People who film themselves, teach or make video calls alone move about, and a phone on a fixed stand loses them. A consumer brand in phone accessories wants a face-tracking smartphone holder for the desk, which turns the phone so that the speaker stays in the picture. It must work with any phone and any camera app, with nothing to install or pair. The user may walk right round it.

The brand sells online at a low price and has the holder made under contract. The phone is shown upright or across. Users also put the turning unit on a tripod, or fit other accessories on top, so both ends need the usual camera thread. The part that holds the phone comes off without tools and goes into a bag. The holder lives indoors, in dusty rooms up to 35 °C.

The maker is a contract manufacturer of small electronics. It has toolmaking, plastics, board and final assembly shops, and regular suppliers of machined, cast, pressed and turned metal, springs, rubber, batteries, motors, magnets, print and packaging.

| Need | Target or limit |
|---|---|
| Volume | 100,000 a year |
| Phones | 65 to 95 mm wide, up to 165 mm long, 12 mm thick, 265 g |
| Turning | endless, 50 degrees/s |
| Distance to the face | 1 to 4 m |
| Cordless running | 2 h |
| Charging | USB-C, 5 V, within 8 h |
| Size without phone | 110 mm across, 260 mm tall |
| Mass without phone | 300 g |
| Stability with the heaviest phone | stands on a 10 degree slope |
| Phone-holding part, packed | 30 mm thick |
| Hand loads without damage | 20 N on parts that grip the phone, 15 N on other parts set by hand, 10 N backwards on the phone when on a tripod |
| Threads | 1/4-20 UNC (ISO 1222): socket below, screw on top |
| Factory price, boxed | US$13 |

## Design

**What the brief asks of the structure**

1. Three load cases size the holder.
   - *Slope.* A 95 mm phone sits with its middle about 202 mm above the desk. With a 250 g holder whose own centre I put at 80 mm, the joint centre of mass is (265 × 202 + 250 × 80) / 515 = 143 mm up. It lies up to 9 mm off the pan axis.
   - *Push on a tripod.* 10 N at the middle of that phone, 186 mm above the pan bearing, gives 1.86 N·m.
   - *Thumb.* A hand opens the clamp at the tip of a jaw.

**Seeing the face without an app**

2. The holder has its own camera and vision processor. Using the phone's camera would need software on every phone, which the brief rules out.

3. Only pan is powered. A second motor for tilt would cost money and room. A seated face is about 350 mm above the desk and the camera 82 mm, so at 1 m it needs (350 − 82) / 1000, or 15 degrees. The camera tilts 15 degrees each way by hand. Silicone rings of 1.0 mm cord, squeezed into 0.8 mm gaps beside it, hold the setting.

4. The camera sits in the turning body, not on the arm. No wire enters the arm, so the arm simply unscrews.

**Turning without end**

5. Motor, cell, boards and USB port all turn with the body. A motor in the foot would need a slip ring or a second battery compartment. A charging cable winds up, so the controller must still learn to count turns and unwind it.

6. The drive is a stock 5 V geared stepper. Its 16-tooth nylon pinion walks round a fixed 48-tooth acetal gear, module 0.6, at 19.2 mm centres. Putting the motor's shaft on the pan axis would save two gears, but would leave only 0.015 N·m to turn the phone, and without the ball bearing its 5 mm shaft would take the 1.86 N·m.

7. The stepper holds 0.015 N·m; × 3 × 0.9 gives 0.04 N·m at the body, and about 0.03 while it runs. A 165 mm phone and the body have about 0.0007 kg·m², so reaching 50 degrees/s in 0.2 s takes 0.003 N·m, or 0.005 with drag. There is no encoder, because the camera closes the loop.

8. One 15 × 24 × 5 ball bearing carries the body. A ring under the chassis, 17.8 mm in radius, runs 0.2 mm above a greased PTFE washer. Normally it does not rub. Under the 10 N push it lands after 0.64 degree and takes 1860 / 17.8 = 104 N. Such bearings usually allow only about 0.17 degree of tilt, so the gap must shrink.

**Standing up, and going on a tripod**

9. The body is 66 mm across. Even if it stood on its full 33 mm radius, it would tip at arctan((33 − 9) / 143) = 9.5 degrees. So it gets a 95 mm base with six feet. Between two feet the support reaches 38 mm, which gives about 11 degrees. A 3 mm steel disc of that size would lower the centre of mass, but at 167 g it breaks the mass limit, so the base is ABS.

10. The base screws into the same socket that takes a tripod. Tightening it to 0.5 N·m through the gears would be twelve times the drive's peak. A tongue in the lower shell is therefore pressed into one of 18 flutes in the hub, and locks the body to it.

**A body built in layers**

11. The cell is 34.5 × 42 × 10.3 mm and lies flat. On edge it would add at least 24 mm, most of the height in hand, and raise the weight. From below come the bearing, motor, main board, cell, vision board and camera. The cell has 1 mm to swell.

12. The shell has no vents, which keeps most dust out; a 0.5 mm gap round the hub, the 1 mm slits beside the tongue and narrow gaps round the camera and buttons stay open. In return the charge current is at most 0.29 A, the motor is fed only while it turns, and a thermistor cuts the power at 55 °C. That cut alone would leave the charger on, though such a cell usually stands charging only up to 45 °C and can catch fire if overheated. The controller must therefore enable the charger only while the same thermistor reads 0 to 45 °C, which isn't in the model yet; a broken thermistor wire would read as cold and stop it too. In a warm room the cell may then fill only while the holder is off.

**Gripping any phone**

13. Magnets need a ring on the phone, and a screw clamp is slow to open and shut. A sprung clamp avoids both. Its lips are 61.4 mm apart when shut and 95.6 mm after a 34.2 mm stroke. I estimate 6 N of grip on a 65 mm phone and 19 N on a 95 mm one. Held upright, the phone hangs on two pads, so the narrow one needs friction of 2.6 / (2 × 6) = 0.22, which soft TPE gives.

14. The jaws fold into the frame. Arm and clamp are then 26 mm thick; with fixed jaws they would be 38 mm.

15. Opening fully takes an estimated 26 N at a jaw's tip, so I size the hinge for that and not for 20 N. The heel takes 26 × 18.7 / 2.75 = 177 N and the pin 203 N. The pin is 23MnB4 steel, its hardness not yet set; its bending is to be worked out.

16. The clamp rolls on the arm under a wave washer pressed by 110 × 0.4 = 44 N, with a ball detent every 90 degrees. The thumb's moment can exceed what 44 N holds, so after 0.15 mm of lift a steel washer lands on the arm's collar.

17. The arm screws onto the top stud at any heading, and a ribbed ring below it is the jam nut. At the arm's hollowed section the 10 N push gives about 18 MPa, and ABS yields near 40. At the top edge of an upright 165 mm phone it gives about 35 MPa, too near for a notched bend, so the arm's hollow must be shallower.

**Making 100,000 a year**

- Shells, arm, clamp and jaws: ABS mouldings with draft. The volume pays for slides, which form the port, button holes and hinges.
- Studs and 1/4-20 brass nuts: moulded in, as plastic threads would wear.
- Hub and fixed gear: acetal. Pinion: PA6. Clamp cover: PA6-GF30. Light ring: diffusing polycarbonate.
- Rods, pins and studs: cold headed. Bearing retainer: stamped. Foam and lens window: die cut.
- Bought: stepper, bearing, cell with protection, camera module, connectors, washers, O-rings and screws.

**Putting it together, and opening it again**

1. Fit dome panel and camera into the upper shell. Hold the head frame, with cell and vision board, 50 mm short of its seat, latch the camera's flex, then screw the frame in.
2. Fix the main board on its peg with one screw.
3. Build the bearing, hub, gear, motor and button board on the chassis; put the port board, buttons and light ring into the lower shell.
4. Lay both beside the head and plug in the five keyed leads, the cell last. The motor, port and button leads have loops for this.
5. Screw the chassis to the head and the lower shell to the chassis.
6. Add base, lock ring, and the arm with its clamp.

With the base unscrewed, four screws under the lower shell open the body for service. The roll screw lies under a cap that is prised off.

**Check against the brief**

| Target | Verdict |
|---|---|
| Phones | Met for thickness (14.7 mm to the lip, 12 needed). Width: 61.4 to 95.6 mm as drawn, so a 95 mm phone has only 0.6 mm in hand; tolerances to be summed and the stroke lengthened to suit, then tested on mouldings. A 165 mm phone must be gripped about 7 mm below its middle to stand upright, as the roll axis is only 76 mm above the arm's foot; the clamp is rolled before the phone goes in. Grip on 265 g: to be tested |
| Endless turning, 50 degrees/s | Endless: met on the cell. Speed: to be tested |
| Faces at 1 to 4 m | To be tested |
| 2 h | 4.44 Wh / 2.2 W = 2.0 h with a new cell and nothing in reserve, so an aged one misses; the cell must grow or the load fall; to be tested |
| Charging | 1.2 Ah / 0.29 A = 4.1 h plus the final taper, with the holder off; to be tested |
| Size | Met with the clamp shut: 95 mm across and 228 mm tall as drawn, at most 100 and 245 mm when rolled (limits 110 and 260) |
| Mass | About 250 g; to be weighed |
| 10 degree slope | About 11 degrees by estimate; to be tested |
| Packed thickness | Met: 26 mm of 30 |
| Hand loads | Not shown: arm, bearing and hinge pins as above, camera pivots at 15 N; to be worked out, then tested |
| Threads | Met; about 4.1 mm of stud stands above the lock ring's rim |
| 35 °C, dusty room | 2.2 W in a closed shell may use up the 20 °C below the cut-off; to be worked out, then tested with dust |
| 100,000 a year | Mould cavities and assembly times to be worked out |
| US$13 | Not costed. One powered axis, a stock stepper, no encoder and no slip ring serve it |

Weak spots still open: a push of about 1 N on the screen tips the holder on a desk, and a 110 mm base gives only about 1.3 N, so the brand must say what it should stand; 26 N is a firm thumb, so the springs need a lower rate; gear play of 0.18 mm lets the heading rock by 0.7 degree, so the gears need a closer fit.

design.py (build123d, millimetres) builds the pieces and their assembly, and ends with product, the parts list, where each made piece names the folder of its shop programs. Its other words: bodies: what moves as one, the first standing still; joins: how the copies of a body hold; joints: a tree, each at 0 in the pose drawn; after: joints that move first; holds_by: the pair that keeps a setting, or hand, or load; flexible: thin and springy; stops: copies that meet at the end of a range; couples: gears, screws, belts and cables; followers: pushed along until they touch; springs: their two ends; cables: drawn only; order: each copy with the way it comes from, and how far; show: about six seconds of the product at work; comes_out: pulls right out; limbs: a latch, tab or flap that bends as part of its piece; carries: the load of its use; yearly: how many are made in a year; spec: the ratings, loads, sizes and flows of such a product; drives: what moves each axis; tools: tool points with their payload. Part 1 of 3:

FILE: design.py
"""Face-tracking phone holder a powered pan axis, a tilting camera and a folding spring clamp on an arm."""
from functools import cache
from math import acos, cos, degrees, hypot, pi, radians, sin, sqrt, tan

from build123d import *


# ---- Moulding and screws ----
DRAFT = 0.6  # degrees, on the walls along a pull
WALL = 2.0
RIB = 1.2
LEAD_IN = 0.3
SLIP, SHELL_SLIP = 0.1, 0.2  # play of one moulding in another, small and large
TIGHT = 0.03  # interference under a knurl, which adds its own
CRUSH, CRUSH_RIB_R = 0.2, 0.5  # interference over the crush ribs of a moulded seat, and their radius
SMALL, LARGE = 2.2, 2.9  # tapping screws
SHORT, LONG, LARGE_L = 6.5, 9.5, 8.0  # their lengths
PILOT, PILOT_LARGE, CLEARANCE = 1.8, 2.35, 2.5
BOSS_D, HEAD_ROOM = 4.6, 5.0
WASHER_D, WASHER_BORE, WASHER_T = 12.0, 3.2, 0.8

# ---- 1/4-20 UNC camera thread (ISO 1222) ----
UNC_D, UNC_PITCH, UNC_BLANK = 6.35, 1.27, 5.5
STUD_AF, STUD_HEAD, STUD_COVER, STUD_NECK = 10.0, 2.5, 2.0, 1.5
STUD_BOSS_D, STUD_BOSS_H = 15.5, 6.2
BASE_STUD_L, TOP_STUD_L = 8.5, 14.6
NUT_D, NUT_L, TRIPOD_NUT_L, ARM_SOCKET_L = 9.5, 5.0, 7.0, 5.5

# ---- Base ----
BASE_R, BASE_H, BASE_FLAT_R, BASE_WALL = 47.5, 8.5, 20.0, 3.2
RIM_LOW, RIM_HIGH, RIM_W = 0.6, 3.5, 2.5
WINDOWS, WINDOW_IN, WINDOW_OUT, WINDOW_CORNER, WINDOW_DRAFT, SPOKE_W = 3, 17.0, 34.3, 3.5, 3, 10.5
PROP_R, PROP_D, PROP_Z, PROP_ANGLE = 13.5, 5.5, 3.6, -85
FEET, FOOT_R, FOOT_D, FOOT_H = 6, 40.2, 8.0, 3.0

# ---- Pan joint: hub, 6802 bearing and a 48:16 gear pair ----
HUB_D, HUB_FLANGE, HUB_RIM_H, HUB_SHOULDER_D, HUB_KEY_AF = 42.0, 2.0, 3.5, 17.4, 7.0
HUB_FLUTES, HUB_FLUTE_W, HUB_FLUTE_DEPTH = 18, 3.6, 1.3  # for the pan lock, and for fingers through the base's windows
THRUST_BORE, THRUST_D, THRUST_T, THRUST_RIB = 25.0, 36.0, 1.0, 1.6
THRUST_GAP = 0.2  # the body runs on its bearing, and leans on the greased washer only when it is pushed
BEARING_BORE, BEARING_D, BEARING_W, BEARING_SPLIT, BEARING_LIP_D = 15.0, 24.0, 5.0, 17.9, 21.8
BEARING_Z = 13.2
DECK_Z = BEARING_Z + BEARING_W
SPIGOT_Z, KEY_Z = DECK_Z + 1.0, DECK_Z + 4.6  # tops of the hub's spigot and key
SPIGOT_D, SEAT_RIBS = BEARING_BORE - SHELL_SLIP, 9
RETAINER_T, RETAINER_D, RETAINER_R, RETAINER_ANGLE, RETAINER_LOBE = 0.8, 28.0, 18.0, 90, 6.0
MODULE, GEAR_TEETH, PINION_TEETH, SHIFT, DEDENDUM, BACKLASH = 0.6, 48, 16, 0.3, 1.4, 0.18
GEAR_Z, GEAR_W, GEAR_RIM_R, GEAR_WEB_Z, GEAR_WEB = 19.8, 4.0, 12.0, 1.6, 1.8
PINION_W, PINION_HUB_D, PINION_TIGHT = 5.0, 7.4, 0.08
CENTRES = MODULE * (GEAR_TEETH + PINION_TEETH) / 2

# ---- Geared stepper, 28BYJ-48 pattern ----
CAN_D, CAN_H, SHAFT_OFFSET, EAR_PITCH, EAR_W, EAR_T, EAR_HOLE = 28.0, 19.0, 8.0, 35.0, 7.0, 0.8, 4.2
SHAFT_D, SHAFT_AF, SHAFT_L, SHAFT_FLAT_L, NOSE_D, NOSE_H = 5.0, 3.0, 9.5, 6.0, 9.0, 1.5
HOOD_W, HOOD_REACH, HOOD_H = 14.6, 17.0, 16.5
MOTOR_X, MOTOR_Z = CENTRES - SHAFT_OFFSET, 29.0
EARS = [(MOTOR_X, side * EAR_PITCH / 2) for side in (1, -1)]

# ---- Lower shell, buttons and port ----
SHELL_Z, SHELL_R_LOW, SHELL_R_TOP, SHELL_ROUND, DUST_GAP = 10.0, 31.1, 32.7, 12.0, 0.5
SHELL_SCREWS = [(sx * 22.5, sy * 10.5) for sx in (1, -1) for sy in (1, -1)]
SHELL_HEAD, SHELL_SEAT, SHELL_RECESS, SHELL_BOSS_D = 4.0, 5.4, 0.6, 7.6
TONGUE_HALF, TONGUE_ROOT, TONGUE_SLIT = 5.4, 30.0, 1.0  # the pan lock, in the left wall
TOOTH_W, TOOTH_L, TOOTH_DROP = 3.0, 2.2, 0.7
BUTTON_Z, BUTTON_PITCH, BUTTON_D, BUTTON_PROUD, BUTTON_PLAY = 42.0, 13.5, 9.6, 1.0, 0.3
DISH_R, DISH_DEPTH = 30.0, 0.5
CAP_WALL, CAP_FLANGE_D, CAP_FLANGE_T, PLUNGER_D = 1.3, 11.6, 1.0, 2.2
SWITCH_L, SWITCH_W, SWITCH_BODY, SWITCH_H, SWITCH_KEY_D, SWITCH_TRAVEL = 3.9, 2.9, 1.5, 2.0, 1.8, 0.2
DOT_D, DOT_SQUEEZE = 3.0, 0.3  # foam between plunger and switch
PORT_Z, PORT_MOUTH_Y, PORT_WALL_Y, PORT_RECESS_Y = 27.0, 30.0, 29.0, 30.2
USB_W, USB_H, USB_L, USB_OPEN_W, USB_OPEN_H, USB_PLUG_W, USB_PLUG_H = 8.9, 3.2, 6.8, 9.3, 3.6, 13.0, 7.0  # USB Type-C receptacle and plug body
USB_PLUG_CORNER = 0.5  # takes the largest Type-C plug body, 12.35 x 6.5, with square corners
PORT_POSTS, PORT_PILOT_L = [(side * 10.8, 24.2) for side in (1, -1)], 9.0

# ---- Light ring ----
RING_Z, RING_H, RING_R, RING_BORE_R, RING_LIP, RING_REBATE = 52.0, 3.0, 33.0, 29.4, 2.0, 0.6

# ---- Chassis ----
DECK_R, DECK_FRONT, DECK_BACK, SEAT_D, SEAT_LAND, SEAT_LIP = 27.2, -24.7, 21.0, 28.4, 4.2, 1.4
COLUMN_X, COLUMN_Y, COLUMN_D, COLUMN_BORE, COLUMN_CAP, STANDOFF_H, STANDOFF_D = 19.8, 17.2, 9.4, 6.4, 1.6, 2.0, 5.2
COLUMNS = [(sx * COLUMN_X, sy * COLUMN_Y) for sx in (1, -1) for sy in (1, -1)]
MOTOR_POST_D = 6.2
STAND_W, STAND_H, STAND_T, STAND_SLOT_H, STAND_RIB_X, STAND_RIB_Y = 15.0, 29.0, 1.9, 8.0, 3.2, -15.8

# ---- Boards, cell and plugs ----
BOARD_T = 1.2
MAIN_Z, MAIN_R, MAIN_SLOT_X, MAIN_SLOT = 54.0, 29.0, 21.5, (4.6, 11.0)
MAIN_SCREW, MAIN_PEG, PEG_D, PEG_POST_D = (-21.0, -4.3), (19.6, 8.2), 1.8, 3.4  # hold the main board while its plugs go in
CELL_SLOT_AT, CELL_SLOT = (6.0, 23.6), (6.4, 3.6)  # the cell's plug goes through the main board here
KEYS_Y, KEYS_W, KEYS_H, KEYS_STEM, KEYS_PAD_Z, KEYS_PAD_PITCH = -22.0, 32.0, 10.0, 12.0, 50.0, 2.0
PORT_BOARD, PORT_PADS = [(14.0, 21.5), (14.0, 25.5), (6.5, 28.8)], (-6.7, 23.9, 2.0)  # half its outline; x, y and pitch of the lead pads
VISION_Z, VISION_W, VISION_FRONT, VISION_BACK, VISION_CORNER = 73.5, 33.0, -9.0, 24.5, 5.0
VISION_POSTS = [(-13.0, -5.5), (12.8, 14.0)]
CELL_W, CELL_L, CELL_T, CELL_SWELL, FOAM_T = 34.5, 42.0, 10.3, 1.0, 1.0  # 103440 pouch cell with its protection board and tape
CELL_Z = MAIN_Z + BOARD_T + CELL_SWELL
PIN_PITCH, SOCKET_D, SOCKET_H, PLUG_H, PLUG_PROUD, WIRE_D = 1.25, 4.2, 3.4, 2.4, 1.2, 0.8  # Molex PicoBlade
SOCKETS = {"Cell": (3, -10.5, 0.0, 180), "Motor": (5, -10.0, -13.0, 180), "Port": (2, -6.0, 18.0, 180), "Button": (4, 0.5, -11.2, 270),
           "Vision": (6, 10.5, 0.0, 0)}  # ways, x, y and heading of the mouth under the main board
VISION_SOCKET_X, SOCKET_MOUTH = 13.1, 2.6
FLEX_SOCKET_Y, FLEX_SOCKET = -4.2, (15.0, 5.6, 2.0)  # 24-way FPC socket
TAIL_W, TAIL_L, TAIL_T, TAIL_IN = 12.5, 5.0, 0.3, 3.0  # stiffened end of the camera's flex, 0.5 pitch

# ---- Upper shell, dome panel and head frame ----
DOME_Z, DOME_R, DOME_WALL = 75.0, 31.4, 1.9
BAND_HALF, BAND_Z, BAND_CORNER, BAND_FLARE, BORDER_W, BORDER_DEPTH = 15.8, 65.3, 9.5, 1.0, 2.9, 1.4
BAND_BULGE, BULGE_R, BULGE_BLEND = 3.6, 37.0, 12.0  # the band widens round the crown
PANEL_R, PANEL_WALL, CROWN_Z = DOME_R - DOME_WALL - SHELL_SLIP, 1.7, 102.0
PANEL_LAP, PANEL_SKIRT_Z, GABLE_T, TAB_T, TAB_R, TAB_HALF = 3.0, 62.0, 1.5, 1.8, 28.8, 11.0
CROWN_RIBS, CROWN_RIB, CROWN_RIB_H = 8, 1.3, 8.5
HEAD_SCREWS, HEAD_PILOT_Z = [(sx * 24.6, sy * 8.0) for sx in (1, -1) for sy in (1, -1)], 88.5
PLATE_Z, PLATE_T, PLATE_R = CELL_Z + CELL_T + FOAM_T, 1.8, 27.2
TAB_Z = PLATE_Z + PLATE_T
FENCE_H, FENCE_L, FENCE_T, CELL_PLAY, LEAD_NOTCH_Z = 7.0, 7.0, 1.4, 0.3, 79.5
GUIDE_PIN, GUIDE_PIN_D, GUIDE_PIN_H = (-25.4, 0.0), 2.6, 9.0  # enters the panel before the forks reach the camera

# ---- Camera ----
PIVOT_Y, PIVOT_Z, TILT = -21.0, 81.7, 15  # pivot and range
POD_HALF, POD_FRONT, POD_R, POD_CROWN, POD_CORNER, POD_GAP = 9.7, 9.3, 14.4, 25.0, 3.6, 0.3
BROW_FRONT, BROW_TOP, BROW_BACK, BROW_CROWN, BROW_CORNER, BROW_GAP = 11.2, 12.2, 11.2, 19.0, 4.0, 0.55
POD_BACK, POD_WALL, POD_LEDGE, POD_SILL_Z, SILL_CROWN = 5.0, 1.5, 6.6, 68.6, 37.0
TRUNNION_D, TRUNNION_X, CHEEK_X, CHEEK_T, CHEEK_BACK, BUTTRESS_X = 2.6, 13.7, 10.5, 1.6, -15.5, 15.5
PRONGS = (0.9, 0.2), (4.0, 1.2)  # height over the pivot and flare of a fork's front and rear prong
STOP_X, STOP_DEPTH, STOP_TOP = 7.0, 3.0, 92.5  # the flex's tail passes between the stop ribs
BEZEL_W, BEZEL_H, BEZEL_CROWN, BEZEL_CORNER, BEZEL_FRONT = 17.0, 20.2, 19.0, 3.2, 9.7
RIDGES, RIDGE_LAND, RIDGE_W, RIDGE_STEP = 6, 1.2, 0.35, 0.27
CONE_D, CONE_STEPS, CONE_W, CONE_STEP, APERTURE_D = 10.6, 7, 0.45, 0.3, 3.0
ARROW_Y, ARROW_W, ARROW_H, ARROW_LINE, ARROW_DEPTH = 8.8, 3.8, 1.9, 0.7, 0.1
WINDOW_Z, WINDOW_D, WINDOW_T = 5.0, 7.0, 0.5
CAMERA_W, CAMERA_H, LENS_D, LENS_H, NEST_H = 8.5, 4.0, 7.0, 2.0, 3.0
ORING_BORE, ORING_CORD, ORING_SEAT = 5.0, 1.0, 0.6

# ---- Lock ring and arm ----
LOCK_Z, LOCK_H, LOCK_R, LOCK_WAIST_R, COLLAR_R, COLLAR_H = 102.7, 7.5, 14.2, 13.2, 12.7, 2.4
KNURL_H, FLUTES, FLUTE_W, FLUTE_DEPTH = 4.2, 72, 0.4, 0.3
CORE_IN_R = 6.6  # coring round the brass nuts
ARM_Z = LOCK_Z + LOCK_H
FOOT_HALF, ARM_FOOT_H, ARM_UNDER, ARM_FRONT, ARM_BACK = 11.3, 6.6, 1.8, 8.7, 13.7
ARM_BEND_OUT, ARM_BEND_IN, SCOOP_HALF, SCOOP_Y, ARM_EDGE = 6.0, 3.0, 8.2, 11.2, 0.5
ROLL_Z, DISC_R, DISC_FRONT, DISC_BLEND, DISC_BEVEL = 192.2, 15.0, 7.6, 12.0, 20
DISC_WEB, DISC_RECESS_R, ROLL_SPIGOT_D, ROLL_BOSS_D, ROLL_COLLAR_D = 1.6, 13.2, 11.0, 6.2, 13.6
WAVES, WAVE_BORE, WAVE_D, WAVE_T, WAVE_GAP, WAVE_PRESS, SHIM_T = 3, 14.0, 20.0, 0.3, 0.7, 0.4, 0.3  # 44 N at 730 MPa
ROLL_LIFT = 0.15  # a pull on the clamp then lands the roll washer on the arm's collar, with the wave washer at 1000 MPa
DETENT_R, BALL_D, DETENT_DEPTH, DETENT_SPRING_D = 8.9, 2.5, 0.5, 2.4
CAP_R, CAP_T, CAP_SKIRT, CAP_RIBS, CAP_RIB_W, CAP_TIGHT = 13.8, 1.2, 2.3, 6, 7.0, 0.1
PRY_W, PRY_L, PRY_DEPTH = 5.0, 3.5, 0.9  # notch under the cap's rim

# ---- Clamp: x across, y along, z forward from the back of its rails ----
CLAMP_Z, CLAMP_BACK_Y = 185.2, 1.8
CLAMP_HALF, CLAMP_END, CLAMP_T, CLAMP_CORNER, CLAMP_EDGE, SEAM_Y = 16.2, 42.8, 8.3, 1.6, 0.9, 25.0
OPEN_HALF, OPEN_END, OPEN_EDGE, SPINE_END, RELIEF_W, RELIEF_H = 11.9, 39.2, 0.4, 35.6, 1.4, 4.0
GUIDE_X, GUIDE_W, GUIDE_TOP, FLOOR_TOP = 3.0, 1.2, 3.0, 0.5
ROD_X, ROD_Z, CHANNEL_D, BLOCK_Y = 7.5, -1.55, 4.5, 21.0
SPINE_HALF, SPINE_Z, COVER_T, ROLL_HUB_D = 11.7, -3.8, 1.4, 21.6
COVER_SCREWS, COVER_SEAT_Z = [(0.0, 20.3), (0.0, -16.0)], -3.6
STROKE = 34.2  # the pads are 62 apart when shut, the lips 95.6 when open
ROD_D, ROD_STOP_D, ROD_HEAD_D, ROD_HEAD_H, ROD_GRIP, ROD_Y, ROD_POINT = 2.2, 3.0, 4.2, 1.3, 8.5, -34.2, 0.7
JAW_SPRING_D, JAW_SPRING_WIRE, DETENT_WIRE = 4.2, 0.45, 0.35
HINGE_Y, HINGE_Z, HINGE_R = 33.0, 5.3, 3.2
PIN_D, PIN_L, PIN_HEAD_D, PIN_HEAD_L = 2.0, 30.0, 3.0, 3.0
JAW_BOSS_D, JAW_BOSS_X, GLAND_D, GLAND_L = 5.5, 11.7, 3.6, 1.4
HEEL_HALF, SILL_T = 4.5, 2.0  # an open jaw's heel stands against a sill, which runs from rail to rail
RAIL_GUSSET = 1.4  # ties each rail, with its hinge holes, to the spine
JAW_HALF, JAW_L, JAW_T, JAW_CORNER, LIP_T, LIP_Z = 10.7, 19.7, 3.0, 0.8, 2.0, GUIDE_TOP - HINGE_Z
SCALLOP_R, SCALLOP_DEPTH, SCALLOP_Y = 20.0, 2.0, 20.7
GROOVES, GROOVE_L, GROOVE_W, GROOVE_DEPTH = (3.6, 8.9), 15.4, 1.3, 0.4
NOTCH_W, NOTCH_DEPTH, NOTCH_H = 13.0, 0.8, 2.2
PAD_W, PAD_L, PAD_T, PAD_HOLLOW, NUB_PITCH, NUB_D, NUB_H = 20.0, 14.0, 2.4, 0.4, 1.5, 0.9, 0.3

SUB = Mode.SUBTRACT
FRONT = Plane.XZ  # its normal looks toward the user
SIDE = Plane.YZ


# ---- Sketch and feature helpers ----
def lean(height, angle=DRAFT):
    """How far a drafted wall moves over a height."""
    return abs(height) * tan(radians(angle))


def around(radius, count, first=0):
    return [(radius * cos(radians(first + 360 * k / count)), radius * sin(radians(first + 360 * k / count))) for k in range(count)]


def outline(*points):
    """A closed outline through (u, v); a third number rounds that corner."""
    with BuildSketch() as s:
        with BuildLine():
            Polyline(*[p[:2] for p in points], close=True)
        make_face()
        for u, v, radius in (p for p in points if len(p) == 3):
            fillet(s.vertices().sort_by_distance((u, v, 0))[0], radius)
    return s.sketch


def rect(u0, u1, v0, v1, radius=0):
    with BuildSketch() as s, Locations(((u0 + u1) / 2, (v0 + v1) / 2)):
        RectangleRounded(abs(u1 - u0), abs(v1 - v0), radius) if radius else Rectangle(abs(u1 - u0), abs(v1 - v0))
    return s.sketch


def discs(d, places=((0, 0),)):
    with BuildSketch() as s, Locations(*places):
        Circle(d / 2)
    return s.sketch


def slots(length, width, places=((0, 0),), angle=0):
    with BuildSketch() as s, Locations(*places):
        SlotOverall(length, width, rotation=angle)
    return s.sketch


def hexagon(across_flats):
    with BuildSketch() as s:
        RegularPolygon(across_flats / 2, 6, major_radius=False)
    return s.sketch


def spokes(r0, r1, width, count, first=0):
    with BuildSketch() as s, PolarLocations((r0 + r1) / 2, count, first):
        Rectangle(r1 - r0, width)
    return s.sketch


def both_sides(sketch):
    return sketch + sketch.mirror(Plane.YZ)


def rise(sketch, start, end, draft=DRAFT, mode=Mode.ADD, on=Plane.XY):
    """Extrudes a sketch from one level of a plane to another; it narrows toward the end by the draft."""
    faces = [f if f.normal_at().Z > 0 else -f for f in sketch.faces()]
    prism = extrude(faces, abs(end - start), taper=draft, mode=Mode.PRIVATE)
    return add(on.offset(start) * (prism if end > start else prism.mirror(Plane.XY)), mode=mode)


def turn(section, mode=Mode.ADD, at=((0, 0),)):
    """Revolves a section (radius, height) about upright axes."""
    solid = revolve(FRONT * section, Axis.Z, mode=Mode.PRIVATE)
    return add([Pos(x, y) * solid for x, y in at], mode=mode)


def pilots(places, mouth, floor, d=PILOT):
    """Cored holes for tapping screws, with a lead-in."""
    way = 1 if floor > mouth else -1
    turn(outline((0, mouth), (d / 2 + LEAD_IN, mouth), (d / 2, mouth + way * LEAD_IN), (d / 2 - lean(floor - mouth), floor), (0, floor)), SUB, places)


def crush_ribs(circle_r, count, foot, tip):
    """Round ribs along a seat, pointed where the other part comes on; it flattens their crests."""
    way = 1 if tip > foot else -1
    turn(outline((0, foot), (CRUSH_RIB_R, foot), (CRUSH_RIB_R, tip - way * 2 * LEAD_IN), (CRUSH_RIB_R - LEAD_IN, tip), (0, tip)), at=around(circle_r, count))


def arched(half, top, top_crown, corner, bottom=None, bottom_crown=None):
    """Straight sides, arched ends and round corners."""
    bottom, bottom_crown = bottom or top, bottom_crown or top_crown
    with BuildSketch() as s:
        Rectangle(2 * half, 4 * top)
        with Locations((0, top - top_crown)):
            Circle(top_crown, mode=Mode.INTERSECT)
        with Locations((0, bottom_crown - bottom)):
            Circle(bottom_crown, mode=Mode.INTERSECT)
        fillet([v for v in s.vertices() if abs(abs(v.X) - half) < 0.01], corner)
    return s.sketch


def cushion(inset):
    return arched(BEZEL_W / 2 - inset, BEZEL_H / 2 - inset, BEZEL_CROWN - inset, BEZEL_CORNER - inset / 2)


def spur(teeth, shift):
    """Involute teeth of 20 degrees, the first on +x."""
    pressure, pitch_r = radians(20), MODULE * teeth / 2
    base_r, tip_r, root_r = pitch_r * cos(pressure), pitch_r + MODULE * (1 + shift), pitch_r - MODULE * (DEDENDUM - shift)
    involute = lambda r: tan(acos(min(base_r / r, 1))) - acos(min(base_r / r, 1))
    half = lambda r: (MODULE * (pi / 2 + 2 * shift * tan(pressure)) - BACKLASH / 2) / (2 * pitch_r) + involute(pitch_r) - involute(r)
    at = lambda r, angle: (r * cos(angle), r * sin(angle))
    radii = [root_r + (tip_r - root_r) * k / 5 for k in range(6)]
    with BuildSketch() as s:
        with BuildLine():
            for k in range(teeth):
                middle, step = 2 * pi * k / teeth, 2 * pi / teeth
                Spline([at(r, middle - half(r)) for r in radii])
                Line(at(tip_r, middle - half(tip_r)), at(tip_r, middle + half(tip_r)))
                Spline([at(r, middle + half(r)) for r in reversed(radii)])
                Line(at(root_r, middle + half(root_r)), at(root_r, middle + step - half(root_r)))
        make_face()
    return s.sketch


def dome(radius, low, top=None):
    """Section of a drafted cylinder that runs into a sphere about the origin."""
    with BuildSketch() as s:
        with BuildLine():
            crown = (sqrt(radius**2 - top**2), top) if top else (0, radius)
            Polyline(*([crown, (0, top)] if top else [crown]), (0, low), (radius + lean(low), low), (radius, 0))
            RadiusArc((radius, 0), crown, -radius)
        make_face()
    return s.sketch


def shell_r(z, inset=0):
    """Radius of the lower shell at a height over the desk."""
    return SHELL_R_LOW + (SHELL_R_TOP - SHELL_R_LOW) * (z - SHELL_Z) / (RING_Z - SHELL_Z) - inset


def tub(inset):
    """Section of the lower shell's outside, or of a surface inside it."""
    top = RING_Z - SHELL_Z
    return outline((0, inset), (shell_r(SHELL_Z + inset, inset), inset, SHELL_ROUND - inset), (SHELL_R_TOP - inset, top), (0, top))


def stud_room(face):
    """Room for a stud that is moulded in under a face."""
    rise(hexagon(STUD_AF), face - STUD_COVER, face - STUD_COVER - STUD_HEAD, 0, SUB)
    rise(discs(UNC_BLANK), face - STUD_COVER, face - STUD_COVER + STUD_NECK, 0, SUB)
    rise(discs(UNC_D), face - STUD_COVER + STUD_NECK, face, 0, SUB)


def coring(radius, count):
    """Pockets between ribs round a brass nut."""
    with BuildSketch() as s:
        Circle(radius)
        Circle(CORE_IN_R, mode=SUB)
        add(spokes(0, radius + 1, RIB, count, 180 / count), mode=SUB)
    return s.sketch


# ---- Base and pan joint ----
def window_outline():
    with BuildSketch() as s:
        Circle(WINDOW_OUT)
        Circle(WINDOW_IN, mode=SUB)
        add(spokes(0, BASE_R, SPOKE_W, WINDOWS), mode=SUB)
        fillet(s.vertices(), WINDOW_CORNER)
    return s.sketch


@cache
def make_base():
    under = BASE_H - BASE_WALL
    with BuildPart() as base:
        with BuildSketch(FRONT) as section:
            with BuildLine():
                edge, inside = (BASE_R - lean(RIM_HIGH - RIM_LOW, 2), RIM_HIGH), (BASE_R - RIM_W - 0.1, RIM_LOW + 0.6)
                Polyline((BASE_FLAT_R, under), (0, under), (0, BASE_H), (BASE_FLAT_R, BASE_H))
                TangentArc((BASE_FLAT_R, BASE_H), edge, tangent=(1, 0))
                Polyline(edge, (BASE_R, RIM_LOW), (BASE_R - RIM_W, RIM_LOW), inside)
                TangentArc((BASE_FLAT_R, under), inside, tangent=(1, 0))
            make_face()
            fillet(section.vertices().sort_by_distance((*edge, 0))[0], 1.0)
        revolve(axis=Axis.Z)
        rise(discs(STUD_BOSS_D), under, BASE_H - STUD_BOSS_H)
        rise(spokes(STUD_AF / 2 + 1, FOOT_R, 1.8, WINDOWS), under, FOOT_H + 0.1)  # ribs under the spokes
        rise(discs(PROP_D, around(PROP_R, WINDOWS, PROP_ANGLE)), under, PROP_Z)
        rise(discs(PROP_D - 2 * RIB, around(PROP_R, WINDOWS, PROP_ANGLE)), PROP_Z, under, mode=SUB)
        rise(discs(FOOT_D + 1.6, around(FOOT_R, FEET)), FOOT_H + 1.1, FOOT_H)  # seats of the feet
        rise(discs(FOOT_D + 0.4, around(FOOT_R, FEET)), 0, FOOT_H, mode=SUB)
        rise(window_outline(), BASE_H, RIM_LOW, WINDOW_DRAFT, SUB)
        stud_room(BASE_H)
    return base.part


def stud(length):
    with BuildPart() as p:
        rise(hexagon(STUD_AF), 0, -STUD_HEAD, 0)
        turn(outline((0, 0), (UNC_BLANK / 2, 0), (UNC_BLANK / 2, STUD_NECK), (UNC_D / 2, STUD_NECK), (UNC_D / 2, length), (0, length)))  # 1/4-20 UNC
    return p.part


def make_base_stud():
    return stud(BASE_STUD_L)


def make_top_stud():
    return stud(TOP_STUD_L)


def make_foot():
    with BuildPart() as p:
        turn(outline((0, 0), (FOOT_D / 2, 0), (FOOT_D / 2, -FOOT_H, 0.8), (0, -FOOT_H)))
    return p.part


def sleeve(bore, outside, length):
    with BuildPart() as p:
        with BuildSketch():
            Circle(outside / 2)
            Circle(bore / 2, mode=SUB)
        extrude(amount=length)
    return p.part


def make_tripod_nut():
    return sleeve(UNC_D, NUT_D, TRIPOD_NUT_L)  # 1/4-20 UNC, knurled outside


def make_brass_nut():
    return sleeve(UNC_D, NUT_D, NUT_L)  # 1/4-20 UNC, knurled outside


@cache
def make_hub():
    shoulder, spigot, key, seat_r = BEARING_Z - BASE_H, SPIGOT_Z - BASE_H, KEY_Z - BASE_H, SPIGOT_D / 2
    well = THRUST_D / 2 + SHELL_SLIP
    with BuildPart() as hub:
        turn(outline((0, 0), (HUB_D / 2, 0), (HUB_D / 2 - lean(HUB_RIM_H), HUB_RIM_H), (well + LEAD_IN, HUB_RIM_H), (well, HUB_FLANGE), (HUB_SHOULDER_D / 2, HUB_FLANGE),
                     (HUB_SHOULDER_D / 2 - lean(shoulder - HUB_FLANGE), shoulder),
                     (seat_r, shoulder), (seat_r, spigot - LEAD_IN), (seat_r - LEAD_IN, spigot), (0, spigot)))
        rise(hexagon(HUB_KEY_AF), spigot, key)
        chamfer(hub.edges().group_by(Axis.Z)[-1], LEAD_IN)
        rise(spokes(HUB_D / 2 - HUB_FLUTE_DEPTH, HUB_D / 2 + 1, HUB_FLUTE_W, HUB_FLUTES), HUB_RIM_H, 0, mode=SUB)
        crush_ribs((BEARING_BORE + CRUSH) / 2 - CRUSH_RIB_R, SEAT_RIBS, shoulder, shoulder + SEAT_LAND)
        rise(discs(NUT_D), 0, TRIPOD_NUT_L, 0, SUB)
        pilots([(0, 0)], key, TRIPOD_NUT_L, PILOT_LARGE)
    return hub.part


def make_thrust_washer():
    return sleeve(THRUST_BORE, THRUST_D, THRUST_T)


def make_bearing_inner_ring():
    return sleeve(BEARING_BORE, BEARING_SPLIT, BEARING_W)


def make_bearing_outer_ring():
    with BuildPart() as p:
        inner, race, outer = BEARING_SPLIT / 2 + SLIP, BEARING_D / 2 - 1.4, BEARING_D / 2
        turn(outline((inner, 0.3), (race, 0.3), (race, 0), (outer, 0), (outer, BEARING_W), (race, BEARING_W), (race, BEARING_W - 0.3), (inner, BEARING_W - 0.3)))
    return p.part


RETAINER_HOLES = around(RETAINER_R, 3, RETAINER_ANGLE)


def retainer_outline():
    with BuildSketch() as s:
        Circle(RETAINER_D / 2)
        with PolarLocations(RETAINER_R / 2, 3, RETAINER_ANGLE):
            SlotCenterToCenter(RETAINER_R, RETAINER_LOBE)
        fillet([v for v in s.vertices() if abs(hypot(v.X, v.Y) - RETAINER_D / 2) < 0.01 and abs(v.Y) > 0.01], 1.5)
    return s.sketch


def make_bearing_retainer():
    with BuildPart() as p:
        rise(retainer_outline(), 0, RETAINER_T, 0)
        rise(discs(BEARING_LIP_D) + discs(CLEARANCE, RETAINER_HOLES), 0, RETAINER_T, 0, SUB)
    return p.part


@cache
def make_fixed_gear():
    web_top, foot, socket, bore = GEAR_WEB_Z + GEAR_WEB, DECK_Z - GEAR_Z, SPIGOT_Z - GEAR_Z + 1.0, (SPIGOT_D + SLIP) / 2
    with BuildPart() as gear:
        rise(spur(GEAR_TEETH, -SHIFT), 0, GEAR_W, 0)
        rise(discs(2 * GEAR_RIM_R), 0, GEAR_WEB_Z, mode=SUB)
        rise(discs(2 * GEAR_RIM_R), GEAR_W, web_top, mode=SUB)
        rise(discs(HUB_SHOULDER_D + 0.3), GEAR_WEB_Z, foot)  # bears on the inner ring
        turn(outline((0, foot), (bore + 0.2, foot), (bore, foot + LEAD_IN), (bore, socket), (0, socket)), SUB)
        rise(hexagon(HUB_KEY_AF + SLIP), socket, web_top, mode=SUB)
    return gear.part


def shaft_section(less=0):
    return discs(SHAFT_D - less) & rect(-SHAFT_D, SHAFT_D, (less - SHAFT_AF) / 2, (SHAFT_AF - less) / 2)


@cache
def make_pinion():
    with BuildPart() as pinion:
        rise(spur(PINION_TEETH, SHIFT), 0, PINION_W, 0)
        rise(discs(PINION_HUB_D), PINION_W, SHAFT_FLAT_L)
        rise(shaft_section(PINION_TIGHT), 0, SHAFT_FLAT_L, 0, SUB)  # the deck under it keeps it on the flats
        chamfer(pinion.faces().sort_by(Axis.Z)[-1].inner_wires()[0].edges(), LEAD_IN)
    return pinion.part


def make_stepper_motor():
    with BuildPart() as p:
        rise(discs(CAN_D), 0, CAN_H, 0)
        rise(slots(EAR_PITCH + EAR_W, EAR_W, angle=90), 0, EAR_T, 0)
        rise(rect(-HOOD_REACH, 0, -HOOD_W / 2, HOOD_W / 2), 0, HOOD_H, 0)
        rise(discs(NOSE_D, [(SHAFT_OFFSET, 0)]), 0, -NOSE_H, 0)
        rise(discs(EAR_HOLE, [(0, y) for _, y in EARS]), 0, EAR_T, 0, SUB)
        rise(discs(SHAFT_D + 0.06, [(SHAFT_OFFSET, 0)]), -NOSE_H, 4, 0, SUB)
    return p.part


def make_stepper_shaft():
    with BuildPart() as p:
        rise(discs(SHAFT_D), 4, SHAFT_FLAT_L - SHAFT_L, 0)
        rise(shaft_section(), SHAFT_FLAT_L - SHAFT_L, -SHAFT_L, 0)
    return p.part


COLUMN_H = MAIN_Z - STANDOFF_H - DECK_Z
COLUMN_SEAT = COLUMN_H - COLUMN_CAP
SHELL_BOSS_TOP = SHELL_Z + SHELL_HEAD + SHORT + 0.5 - DECK_Z


def deck_outline():
    tongue_room = rect(-RING_R, TOOTH_L - DECK_R, -TONGUE_HALF - TONGUE_SLIT, TONGUE_HALF + TONGUE_SLIT, 1.0)
    return (discs(2 * DECK_R) & rect(-DECK_R, DECK_R, DECK_FRONT, DECK_BACK)) - tongue_room


@cache
def make_chassis():
    lip, post, slot_front, seat_r = -BEARING_W - SEAT_LIP, MOTOR_Z - DECK_Z, KEYS_Y - BOARD_T - SLIP, (BEARING_D + SHELL_SLIP) / 2
    thrust, retainer_foot = BASE_H + HUB_FLANGE + THRUST_T + THRUST_GAP - DECK_Z, RETAINER_T - SHORT + 0.1
    with BuildPart() as chassis:
        rise(discs(COLUMN_D, COLUMNS), 0, COLUMN_H)
        rise(discs(BOSS_D, SHELL_SCREWS), 0, SHELL_BOSS_TOP)
        for (x, y), column in zip(SHELL_SCREWS, COLUMNS):  # webs to the columns
            rise(outline((x - RIB, y), (x + RIB, y), (column[0] + RIB, column[1]), (column[0] - RIB, column[1])), 0, SHELL_BOSS_TOP - 0.5)
        rise(discs(2 * DECK_R), -WALL, COLUMN_H, mode=Mode.INTERSECT)
        rise(deck_outline(), -WALL, 0)
        rise(discs(STANDOFF_D, COLUMNS), COLUMN_SEAT, MAIN_Z - DECK_Z)
        rise(discs(COLUMN_BORE, COLUMNS), -WALL, COLUMN_SEAT, mode=SUB)  # way for the driver
        rise(discs(CLEARANCE, COLUMNS), COLUMN_SEAT, MAIN_Z - DECK_Z, mode=SUB)
        rise(discs(SEAT_D), -WALL, lip)
        rise(discs(THRUST_D - 0.4) - discs(THRUST_D - 0.4 - 2 * THRUST_RIB), -WALL, thrust)  # runs over the thrust washer
        rise(discs(BOSS_D, RETAINER_HOLES), -WALL, retainer_foot)
        rise(discs(BOSS_D - 0.4, RETAINER_HOLES), thrust, retainer_foot, 10, SUB)
        rise(discs(BOSS_D, SHELL_SCREWS), -WALL, SHELL_Z + SHELL_SEAT - DECK_Z)
        turn(outline((0, 0), (seat_r + LEAD_IN, 0), (seat_r + lean(BEARING_W), -LEAD_IN), (seat_r, -BEARING_W),
                     (BEARING_LIP_D / 2, -BEARING_W), (BEARING_LIP_D / 2 - lean(SEAT_LIP, 2), lip), (0, lip)), SUB)
        crush_ribs((BEARING_D - CRUSH) / 2 + CRUSH_RIB_R, SEAT_RIBS, -BEARING_W, SEAT_LAND - BEARING_W)
        pilots(RETAINER_HOLES, 0, lip)
        pilots(SHELL_SCREWS, SHELL_Z + SHELL_SEAT - DECK_Z, SHELL_BOSS_TOP)
        rise(discs(MOTOR_POST_D, EARS), 0, post)
        rise(slots(COLUMN_X - MOTOR_X - 3.6, 2.4, [((MOTOR_X + COLUMN_X - 3.6) / 2, y) for _, y in EARS]), 0, post - 1)  # webs to the columns
        rise(discs(EAR_HOLE - SLIP, EARS), post, post + EAR_T - 0.2)  # spigots that set the gear centres
        rise(discs(PILOT_LARGE, EARS), post + EAR_T, post - LARGE_L, mode=SUB)
        rise(discs(PILOT_LARGE + 0.8, EARS), -WALL, post - LARGE_L, mode=SUB)
        rise(rect(-STAND_W / 2, STAND_W / 2, KEYS_Y, KEYS_Y + STAND_T), 0, STAND_H)  # stand of the button board
        rise(both_sides(rect(STAND_RIB_X - 0.8, STAND_RIB_X + 0.8, KEYS_Y + 0.6, STAND_RIB_Y)), 0, STAND_H - 4)
        jamb = KEYS_STEM / 2 + SLIP
        rise(both_sides(rect(jamb, STAND_W / 2, DECK_FRONT + 0.1, KEYS_Y + 1)), 0, STAND_SLOT_H)
        rise(both_sides(rect(jamb - 1.4, STAND_W / 2, DECK_FRONT + 0.1, slot_front)), 0, STAND_SLOT_H)
    return chassis.part


# ---- Lower shell, buttons and light ring ----
BUTTONS = [(k * BUTTON_PITCH, BUTTON_Z - SHELL_Z) for k in (-1, 0, 1)]
PORT_BOARD_Z = PORT_Z - USB_H / 2 - BOARD_T
SWITCH_Y = KEYS_Y - BOARD_T


def shell_fittings():
    """Bosses, posts and the port's pad, trimmed to the shell."""
    with BuildPart() as p:
        rise(discs(SHELL_BOSS_D, SHELL_SCREWS), WALL / 2, SHELL_SEAT + SHELL_RECESS)
        rise(discs(BOSS_D + 0.2, PORT_POSTS), 0, PORT_BOARD_Z - SHELL_Z)
        for x, y in PORT_POSTS:
            rise(rect(x - 0.8, x + 0.8, y, RING_R), 0, PORT_BOARD_Z - SHELL_Z - 1)
        rise(rect(-USB_PLUG_W / 2 - 1.5, USB_PLUG_W / 2 + 1.5, PORT_WALL_Y - 0.1, RING_R), 0, PORT_Z - SHELL_Z + USB_PLUG_H / 2 + 1.5)
        turn(tub(WALL / 2), Mode.INTERSECT)
    return p.part


def port_hole():
    """The recess for a USB-C plug's body, and the opening for its shell."""
    port = [(0, PORT_Z - SHELL_Z)]
    with BuildPart() as p:
        rise(Pos(port[0]) * rect(-USB_PLUG_W / 2, USB_PLUG_W / 2, -USB_PLUG_H / 2, USB_PLUG_H / 2, USB_PLUG_CORNER), -RING_R, -PORT_RECESS_Y, 1, on=FRONT)
        rise(slots(USB_OPEN_W, USB_OPEN_H, port), -PORT_RECESS_Y, 1 - PORT_WALL_Y, 0, on=FRONT)
    return p.part


def tongue_room():
    """The slits beside the pan lock's tongue, and the gap round its tooth."""
    inner, outer, flare = TONGUE_HALF, TONGUE_HALF + TONGUE_SLIT, lean(TONGUE_ROOT)
    with BuildPart() as p:
        rise(both_sides(outline((inner - flare, -1), (outer + flare, -1), (outer, TONGUE_ROOT, 0.45), (inner, TONGUE_ROOT, 0.45))), -RING_R, WALL - HUB_D / 2, 0, on=SIDE)
        for way in (1, -1):
            rise(rect(-HUB_D / 2 - DUST_GAP - TOOTH_L, WALL - HUB_D / 2, way * TOOTH_W / 2, way * outer), -1, SHELL_SEAT)
    return p.part


@cache
def make_lower_shell():
    """A thumb on the tongue (10 N) sets its tooth in a flute of the hub, so that the base or a tripod is tightened and undone against the body."""
    hole = HUB_D / 2 + DUST_GAP
    with BuildPart() as shell:
        turn(tub(0))
        turn(tub(WALL), SUB)
        add(shell_fittings())
        rise(outline((-hole - 2 * TOOTH_L, WALL), (-hole - TOOTH_L / 2, -TOOTH_DROP), (1 - hole, -TOOTH_DROP), (1 - hole, WALL)), -TOOTH_W / 2, TOOTH_W / 2, 0, on=FRONT)
        rise(discs(2 * hole), -1, SHELL_SEAT + 1, mode=SUB)
        add(tongue_room(), mode=SUB)
        rise(discs(HEAD_ROOM - 0.2, SHELL_SCREWS), 0, SHELL_HEAD, mode=SUB)
        rise(discs(CLEARANCE, SHELL_SCREWS), SHELL_HEAD, SHELL_SEAT, 0, SUB)
        rise(discs(BOSS_D + 4 * SLIP, SHELL_SCREWS), SHELL_SEAT + 2 * SHELL_RECESS, SHELL_SEAT, 5, SUB)
        pilots(PORT_POSTS, PORT_BOARD_Z - SHELL_Z, PORT_BOARD_Z - SHELL_Z - PORT_PILOT_L)
        rise(discs(BUTTON_D + BUTTON_PLAY, BUTTONS), RING_R, -KEYS_Y, 0, SUB, FRONT)
        add(port_hole(), mode=SUB)
    return shell.part


def shell_cone(x, inset):
    """All inside a surface of the lower shell, as a button cap at x sees it: z outward from the switch's tip."""
    with BuildPart() as p:
        with BuildSketch(Plane((-x, 0, SWITCH_Y - SWITCH_H))):
            add(outline((0, -BUTTON_D), (shell_r(BUTTON_Z - BUTTON_D, inset), -BUTTON_D), (shell_r(BUTTON_Z + BUTTON_D, inset), BUTTON_D), (0, BUTTON_D)))
        revolve(axis=Axis((-x, 0, SWITCH_Y - SWITCH_H), (0, -1, 0)), revolution_arc=180)
    return p.part


def button(x):
    reach, face_r = RING_R + SWITCH_Y, shell_r(BUTTON_Z, -BUTTON_PROUD)
    out = Vector(x, 0, sqrt(face_r**2 - x**2)) / face_r
    dish = Vector(-x, 0, SWITCH_Y - SWITCH_H) + out * (face_r - DISH_DEPTH + DISH_R) - Vector(0, DISH_R * (SHELL_R_TOP - SHELL_R_LOW) / (RING_Z - SHELL_Z), 0)
    with BuildPart() as cap:
        rise(discs(BUTTON_D), -reach / 2, reach)
        add(shell_cone(x, -BUTTON_PROUD), mode=Mode.INTERSECT)
        chamfer(max(cap.faces(), key=lambda f: f.center().Z if f.normal_at().Z > 0.7 else -reach).edges(), 0.4)
        add(rise(discs(CAP_FLANGE_D), -reach / 2, reach, mode=Mode.PRIVATE) & shell_cone(x, WALL))  # flange behind the shell
        add(shell_cone(x, WALL + CAP_FLANGE_T), mode=SUB)
        add(rise(discs(BUTTON_D - 2 * CAP_WALL), -reach / 2, reach, mode=Mode.PRIVATE) & shell_cone(x, CAP_WALL + DISH_DEPTH / 2 - BUTTON_PROUD), mode=SUB)
        add(rise(discs(PLUNGER_D), reach, FOAM_T - DOT_SQUEEZE, mode=Mode.PRIVATE) & shell_cone(x, 0))
        with Locations(dish):
            Sphere(DISH_R, rotation=(0, 90, 0), mode=SUB)
    return cap.part


def make_mode_button():
    return button(-BUTTON_PITCH)


def make_power_button():
    return button(0)


def make_lamp_button():
    return button(BUTTON_PITCH)


def make_button_dot():
    """Foam that keeps a cap out without pressing its switch, whatever the mouldings scatter."""
    with BuildPart() as p:
        rise(discs(DOT_D), 0, FOAM_T, 0)
    return p.part


def make_switch():
    with BuildPart() as p:
        rise(rect(-SWITCH_L / 2, SWITCH_L / 2, -SWITCH_W / 2, SWITCH_W / 2), 0, SWITCH_BODY, 0)
        rise(discs(SWITCH_KEY_D + 0.06), SWITCH_BODY, SWITCH_BODY / 3, 0, SUB)
    return p.part


def make_switch_key():
    with BuildPart() as p:
        rise(discs(SWITCH_KEY_D), SWITCH_BODY / 3 + SWITCH_TRAVEL, SWITCH_H, 0)
    return p.part


@cache
def make_light_ring():
    rebate_r, lip_r = DOME_R + lean(DOME_Z - RING_Z) + SHELL_SLIP, SHELL_R_TOP - WALL - SHELL_SLIP
    with BuildPart() as ring:
        turn(outline((RING_BORE_R, -RING_LIP), (lip_r - LEAD_IN, -RING_LIP), (lip_r - SLIP, LEAD_IN - RING_LIP), (lip_r, 0), (RING_R, 0), (RING_R - lean(RING_H, 2), RING_H, 0.6),
                     (rebate_r + SLIP, RING_H), (rebate_r, RING_H - RING_REBATE), (RING_BORE_R - lean(RING_H + RING_LIP), RING_H - RING_REBATE)))
    return ring.part


# ---- Head ----
def band_plan(more):
    """The sunk band seen from above, wider by so much."""
    half = BAND_HALF + more
    with BuildSketch() as s:
        for side, mode in ((1, Mode.ADD), (-1, Mode.INTERSECT)):
            with Locations((side * (BAND_HALF + BAND_BULGE - BULGE_R), 0)):
                Circle(BULGE_R + more, mode=mode)
        Rectangle(2 * half, 2 * BULGE_R)
        fillet([v for v in s.vertices() if abs(abs(v.X) - half) < 0.01 and abs(v.Y) < DOME_R], BULGE_BLEND - more)
    return s.sketch


@cache
def make_upper_shell():
    rim, low, waist = RING_Z + RING_H - RING_REBATE - DOME_Z, BAND_Z - DOME_Z, 4.0
    half = lambda z: BAND_HALF + lean(z - low, BAND_FLARE)
    with BuildPart() as shell:
        turn(dome(DOME_R, rim))
        rise(outline((-half(low), low, BAND_CORNER), (half(low), low, BAND_CORNER), (half(waist), waist), (-half(waist), waist)), BULGE_R, -BULGE_R, 0, SUB, FRONT)
        rise(band_plan(half(RING_R) - BAND_HALF), RING_R, waist, BAND_FLARE, SUB)
        on_skin = lambda p: p.Z > low - 0.1 and abs(p.X) < half(RING_R) + BAND_BULGE and hypot(p.X, p.Y, max(p.Z, 0)) > DOME_R - 0.1
        chamfer([e for e in shell.edges() if on_skin(e @ 0.5)], BORDER_W, BORDER_DEPTH)  # the polished border
        turn(dome(DOME_R - DOME_WALL, rim), SUB)
        add(shell_bosses())
        pilots(HEAD_SCREWS, TAB_Z + TAB_T - DOME_Z, HEAD_PILOT_Z - DOME_Z)
    return shell.part


def shell_bosses():
    foot = TAB_Z + TAB_T - DOME_Z
    with BuildPart() as p:
        rise(discs(BOSS_D + 0.4, HEAD_SCREWS), DOME_R * 0.7, foot)
        for x, y in HEAD_SCREWS:
            rise(rect(x, x * 1.5, y - 0.8, y + 0.8), DOME_R * 0.7, foot + 1)
        turn(dome(DOME_R - DOME_WALL / 2, foot - 1), Mode.INTERSECT)
    return p.part


def pod_opening():
    return Pos(0, PIVOT_Z - DOME_Z) * arched(POD_HALF + POD_GAP, BROW_TOP + BROW_GAP, BROW_CROWN + BROW_GAP, BROW_CORNER, PIVOT_Z - POD_SILL_Z, SILL_CROWN)


def panel_fittings():
    """The stud's boss with its ribs, and the keepers, in whose corners the camera's pivots lie until the forks come."""
    crown, gable, pivot, keeper = CROWN_Z - DOME_Z, BAND_HALF + BAND_BULGE + 2, PIVOT_Z - DOME_Z, (CHEEK_X + CHEEK_T + SLIP, TRUNNION_X + 0.3)
    with BuildPart() as p:
        rise(discs(STUD_BOSS_D), crown, crown - STUD_BOSS_H)
        rise(spokes(STUD_AF / 2, PANEL_R, CROWN_RIB, CROWN_RIBS) & rect(-gable, gable, CHEEK_BACK + 3, PANEL_R), crown, crown - CROWN_RIB_H)
        rise(both_sides(rect(*keeper, -PANEL_R, PIVOT_Y + 2.5)), crown, pivot + TRUNNION_D / 2 + SHELL_SLIP)
        rise(both_sides(rect(*keeper, -PANEL_R, PIVOT_Y - TRUNNION_D / 2)), crown, pivot - TRUNNION_D / 2)
        turn(dome(PANEL_R - PANEL_WALL / 2, -1, crown - 0.5), Mode.INTERSECT)
    return p.part


def panel_room(share=1):
    """The room under the panel, or all that lies under a share of its wall."""
    with BuildPart() as p:
        rise(band_plan(PANEL_LAP - share * GABLE_T), TAB_Z - DOME_Z, PANEL_R)
        rise(discs(2 * RING_R), TAB_Z - DOME_Z, PANEL_SKIRT_Z - DOME_Z, 0)
        turn(dome(PANEL_R - share * PANEL_WALL, PANEL_SKIRT_Z - DOME_Z, CROWN_Z - DOME_Z - share * PANEL_WALL), Mode.INTERSECT)
    return p.part

def tab_outline():
    return discs(2 * TAB_R) & rect(-RING_R, RING_R, -TAB_HALF, TAB_HALF)


def lead_notch():
    """The way for the vision board's lead through the right gable."""
    half, tab, top = MAIN_SLOT[1] / 2 - 0.5, TAB_Z - DOME_Z, LEAD_NOTCH_Z - DOME_Z
    return outline((-half, tab), (half, tab), (half - lean(top - tab, 3), top, 1.5), (lean(top - tab, 3) - half, top, 1.5))


@cache
def make_dome_panel():
    crown, skirt, tab = CROWN_Z - DOME_Z, PANEL_SKIRT_Z - DOME_Z, TAB_Z - DOME_Z
    with BuildPart() as panel:
        turn(dome(PANEL_R, skirt, crown))
        rise(band_plan(PANEL_LAP + lean(tab - skirt)), skirt, PANEL_R, mode=Mode.INTERSECT)
        rise(tab_outline(), tab, tab + TAB_T, 0)
        add(panel_room(), mode=SUB)
        rise(discs(CLEARANCE, HEAD_SCREWS) + discs(GUIDE_PIN_D + SHELL_SLIP, [GUIDE_PIN]), tab, tab + TAB_T, 0, SUB)
        rise(lead_notch(), BAND_HALF, RING_R, 0, SUB, SIDE)
        add(panel_fittings())
        rise(pod_opening(), RING_R, -CHEEK_BACK, 0, SUB, FRONT)
        stud_room(crown)
    return panel.part


STOP_REACH = sqrt((sqrt(POD_CROWN**2 - STOP_X**2) - POD_CROWN + POD_R) ** 2 - POD_BACK**2)  # where the pod's rear rim meets the stop ribs, under the pivot
BROW_REACH = BROW_BACK - BROW_CROWN + sqrt(BROW_CROWN**2 - STOP_X**2)  # and over it
STOP_Y = PIVOT_Y + POD_BACK * cos(radians(TILT)) + STOP_REACH * sin(radians(TILT))
STOP_ARM = STOP_REACH * cos(radians(TILT)) - POD_BACK * sin(radians(TILT))
BROW_DEPTH = (STOP_Y - PIVOT_Y + lean(STOP_ARM + BROW_REACH) - BROW_REACH * sin(radians(TILT))) / cos(radians(TILT))


def plate_outline():
    with BuildSketch() as s:
        Circle(PLATE_R)
        add(discs(BOSS_D + 0.3, COLUMNS) + discs(HEAD_ROOM + 0.4, HEAD_SCREWS))
        add(rect(-POD_HALF - 0.5, POD_HALF + 0.5, -RING_R, STOP_Y - 0.2), mode=SUB)
    return s.sketch


def cheek():
    """The right cheek. Its fork flares toward the top, and its chamfered edges ride over the friction ring."""
    pivot, fork, back = PIVOT_Z - PLATE_Z, TRUNNION_D / 2 + SLIP, STOP_Y + STOP_DEPTH - LEAD_IN
    (front_h, front_flare), (rear_h, rear_flare) = PRONGS
    front, rear, top = PIVOT_Y - fork, PIVOT_Y + fork, pivot + rear_h
    with BuildPart() as p:
        rise(rect(CHEEK_X - lean(pivot), CHEEK_X + CHEEK_T + lean(pivot), -PANEL_R, back), 0, top)
        rise(discs(2 * fork, [(PIVOT_Y, pivot)]) + outline((-RING_R, pivot + front_h), (front - front_flare, pivot + front_h), (front, pivot), (rear, pivot),
                                                           (rear + rear_flare, top), (rear + rear_flare, top + 1), (-RING_R, top + 1)), 0, RING_R, 0, SUB, SIDE)
        chamfer([e for e in p.faces().sort_by(Axis.X)[0].edges() if min(v.Z for v in e.vertices()) > PLATE_T], LEAD_IN + SLIP)
        turn(Pos(0, DOME_Z - PLATE_Z) * dome(PANEL_R - PANEL_WALL - 0.3, PLATE_Z - DOME_Z), Mode.INTERSECT)
    return p.part


@cache
def make_head_frame():
    pivot, foot, side, end = PIVOT_Z - PLATE_Z, MAIN_Z + BOARD_T - PLATE_Z, CELL_W / 2 + CELL_PLAY, CELL_L / 2 + CELL_PLAY
    fork, back = TRUNNION_D / 2 + SLIP, STOP_Y + STOP_DEPTH - LEAD_IN
    with BuildPart() as frame:
        rise(plate_outline(), 0, PLATE_T, 0)
        rise(discs(BOSS_D + 0.3, [*COLUMNS, MAIN_SCREW]) + discs(PEG_POST_D, [MAIN_PEG]), 0, foot)
        rise(rect(-side - lean(foot), side + lean(foot), -end, end), foot, 0, mode=SUB)  # the cell's bay
        turn(outline((0, foot), (PEG_D / 2, foot), (PEG_D / 2, foot - BOARD_T), (PEG_D / 2 - LEAD_IN, foot - BOARD_T - 2 * LEAD_IN), (0, foot - BOARD_T - 2 * LEAD_IN)), at=[MAIN_PEG])
        for way in (1, -1):
            rise(both_sides(rect(side, side + FENCE_T, way * (COLUMN_Y - FENCE_L - 1), way * (COLUMN_Y - 0.5))), 0, -FENCE_H)
            rise(both_sides(rect(POD_HALF + 1, POD_HALF + 1 + FENCE_L / 2, way * end, way * (end + FENCE_T))), 0, -FENCE_H)
        pilots([*COLUMNS, MAIN_SCREW], foot, PLATE_T)
        add([right := cheek(), right.mirror(SIDE)])
        rise(both_sides(rect(STOP_X + 1, CHEEK_X + 1, back - CHEEK_T, back - 0.2)), PLATE_T, pivot)  # webs tie the cheeks to the stop ribs
        rise(both_sides(rect(CHEEK_X + 1, BUTTRESS_X, PIVOT_Y - CHEEK_T / 2, PIVOT_Y + CHEEK_T / 2)), PLATE_T, pivot - fork - 0.5)  # against the friction rings
        pin, tip = GUIDE_PIN_D / 2, PLATE_T + GUIDE_PIN_H
        turn(outline((0, PLATE_T), (pin, PLATE_T), (pin - lean(GUIDE_PIN_H), tip - WALL), (pin / 2, tip), (0, tip)), at=[GUIDE_PIN])
        low = lean(pivot - STOP_ARM - PLATE_T)
        rise(both_sides(rect(STOP_X - low, STOP_X + WALL, STOP_Y - low, STOP_Y + STOP_DEPTH)), PLATE_T, STOP_TOP - PLATE_Z)
        rise(discs(BOSS_D + 0.1, VISION_POSTS), PLATE_T, VISION_Z - PLATE_Z)
        pilots(VISION_POSTS, VISION_Z - PLATE_Z, 0)
        rise(discs(CLEARANCE, HEAD_SCREWS) + slots(MAIN_SLOT[1] - 0.6, MAIN_SLOT[0], [(MAIN_SLOT_X, 0)], 90), 0, PLATE_T, 0, SUB)
    return frame.part


# ---- Camera: x along the pivots, y up, z along the line of sight ----
def pod_sides():
    """The pod's drafted sides and its brow, which is flatter than its underside."""
    with BuildPart() as p:
        for z, top in ((-BROW_DEPTH - 0.5, BROW_BACK - 0.1), (0, BROW_TOP), (POD_FRONT, BROW_FRONT)):
            with BuildSketch(Plane.XY.offset(z)):
                add(arched(POD_HALF - lean(z), top, BROW_CROWN, BROW_CORNER, POD_R + BROW_CORNER))
        loft(ruled=True)
        slope = (BROW_DEPTH - POD_BACK) / (BROW_REACH + STOP_REACH)
        rise(outline(*[(y, -POD_BACK - slope * (y + STOP_REACH)) for y in (-RING_R, RING_R)], (RING_R, -POD_R), (-RING_R, -POD_R)), -POD_R, POD_R, 0, SUB, SIDE)
    return p.part


def pod_hollow():
    return arched(POD_HALF - POD_WALL, BROW_BACK - POD_WALL + 0.2, BROW_CROWN, POD_CORNER, POD_R - POD_WALL - 1, POD_CROWN)


@cache
def make_camera_pod():
    with BuildPart() as pod:
        revolve(arched(POD_HALF + 0.05, POD_R, POD_CROWN, POD_CORNER) & rect(-POD_R, POD_R, 0, RING_R), Axis.X)
        add(pod_sides(), mode=Mode.INTERSECT)
        rise(discs(TRUNNION_D), -TRUNNION_X, TRUNNION_X, 0, on=SIDE)
        rise(discs(ORING_BORE), -POD_HALF - ORING_SEAT, POD_HALF + ORING_SEAT, 0, on=SIDE)  # seats of the friction rings
        rise(pod_hollow(), -POD_BACK - 2, POD_LEDGE - POD_WALL, mode=SUB)
        rise(cushion(-0.08), POD_FRONT, POD_LEDGE, mode=SUB)
        rise(cushion(POD_WALL), POD_LEDGE, POD_LEDGE - POD_WALL, 0, SUB)
    return pod.part


CAMERA_SEAT = WINDOW_Z - WINDOW_T - SLIP - LENS_H


def arrow():
    """A chevron sunk in the ridges; its floor follows their slope."""
    side = [(ARROW_W / 2, ARROW_Y - ARROW_H), (ARROW_W / 2 - ARROW_LINE, ARROW_Y - ARROW_H)]
    floor = lambda y: (y, BEZEL_FRONT - RIDGE_STEP - ARROW_DEPTH - (BEZEL_H / 2 - RIDGE_LAND - y) * RIDGE_STEP / RIDGE_W)
    with BuildPart() as p:
        rise(outline((0, ARROW_Y), *side, (0, ARROW_Y - ARROW_LINE), *[(-u, v) for u, v in reversed(side)]), BEZEL_FRONT, POD_LEDGE, 0)
        rise(outline(floor(0), floor(POD_R), (0, POD_R)), -ARROW_W, ARROW_W, 0, Mode.INTERSECT, SIDE)
    return p.part


@cache
def make_camera_bezel():
    plateau, nest = BEZEL_FRONT - RIDGES * RIDGE_STEP, CAMERA_W / 2 + SLIP
    with BuildPart() as bezel:
        rise(cushion(0), POD_LEDGE, BEZEL_FRONT)
        chamfer(bezel.edges().group_by(Axis.Z)[-1], 0.45)
        rise(rect(-nest - RIB - 0.1, nest + RIB + 0.1, -nest - RIB - 0.1, nest + RIB + 0.1, 1.4), POD_LEDGE, CAMERA_SEAT - NEST_H)  # nest of the camera
        for k in range(RIDGES):
            rise(cushion(RIDGE_LAND + k * RIDGE_W), BEZEL_FRONT, BEZEL_FRONT - (k + 1) * RIDGE_STEP, 0, SUB)
        for k in range(CONE_STEPS):
            rise(discs(CONE_D - 2 * k * CONE_W), plateau, plateau - (k + 1) * CONE_STEP, 0, SUB)
        for angle in (0, 180):
            add(arrow(), rotation=(0, 0, angle), mode=SUB)
        rise(discs(APERTURE_D), plateau, WINDOW_Z, 0, SUB)
        rise(discs(LENS_D + 2 * SLIP), CAMERA_SEAT, WINDOW_Z, 0, SUB)
        rise(rect(-nest, nest, -nest, nest), CAMERA_SEAT - NEST_H, CAMERA_SEAT, mode=SUB)
    return bezel.part


def make_lens_window():
    with BuildPart() as p:
        rise(discs(WINDOW_D), 0, WINDOW_T, 0)
    return p.part
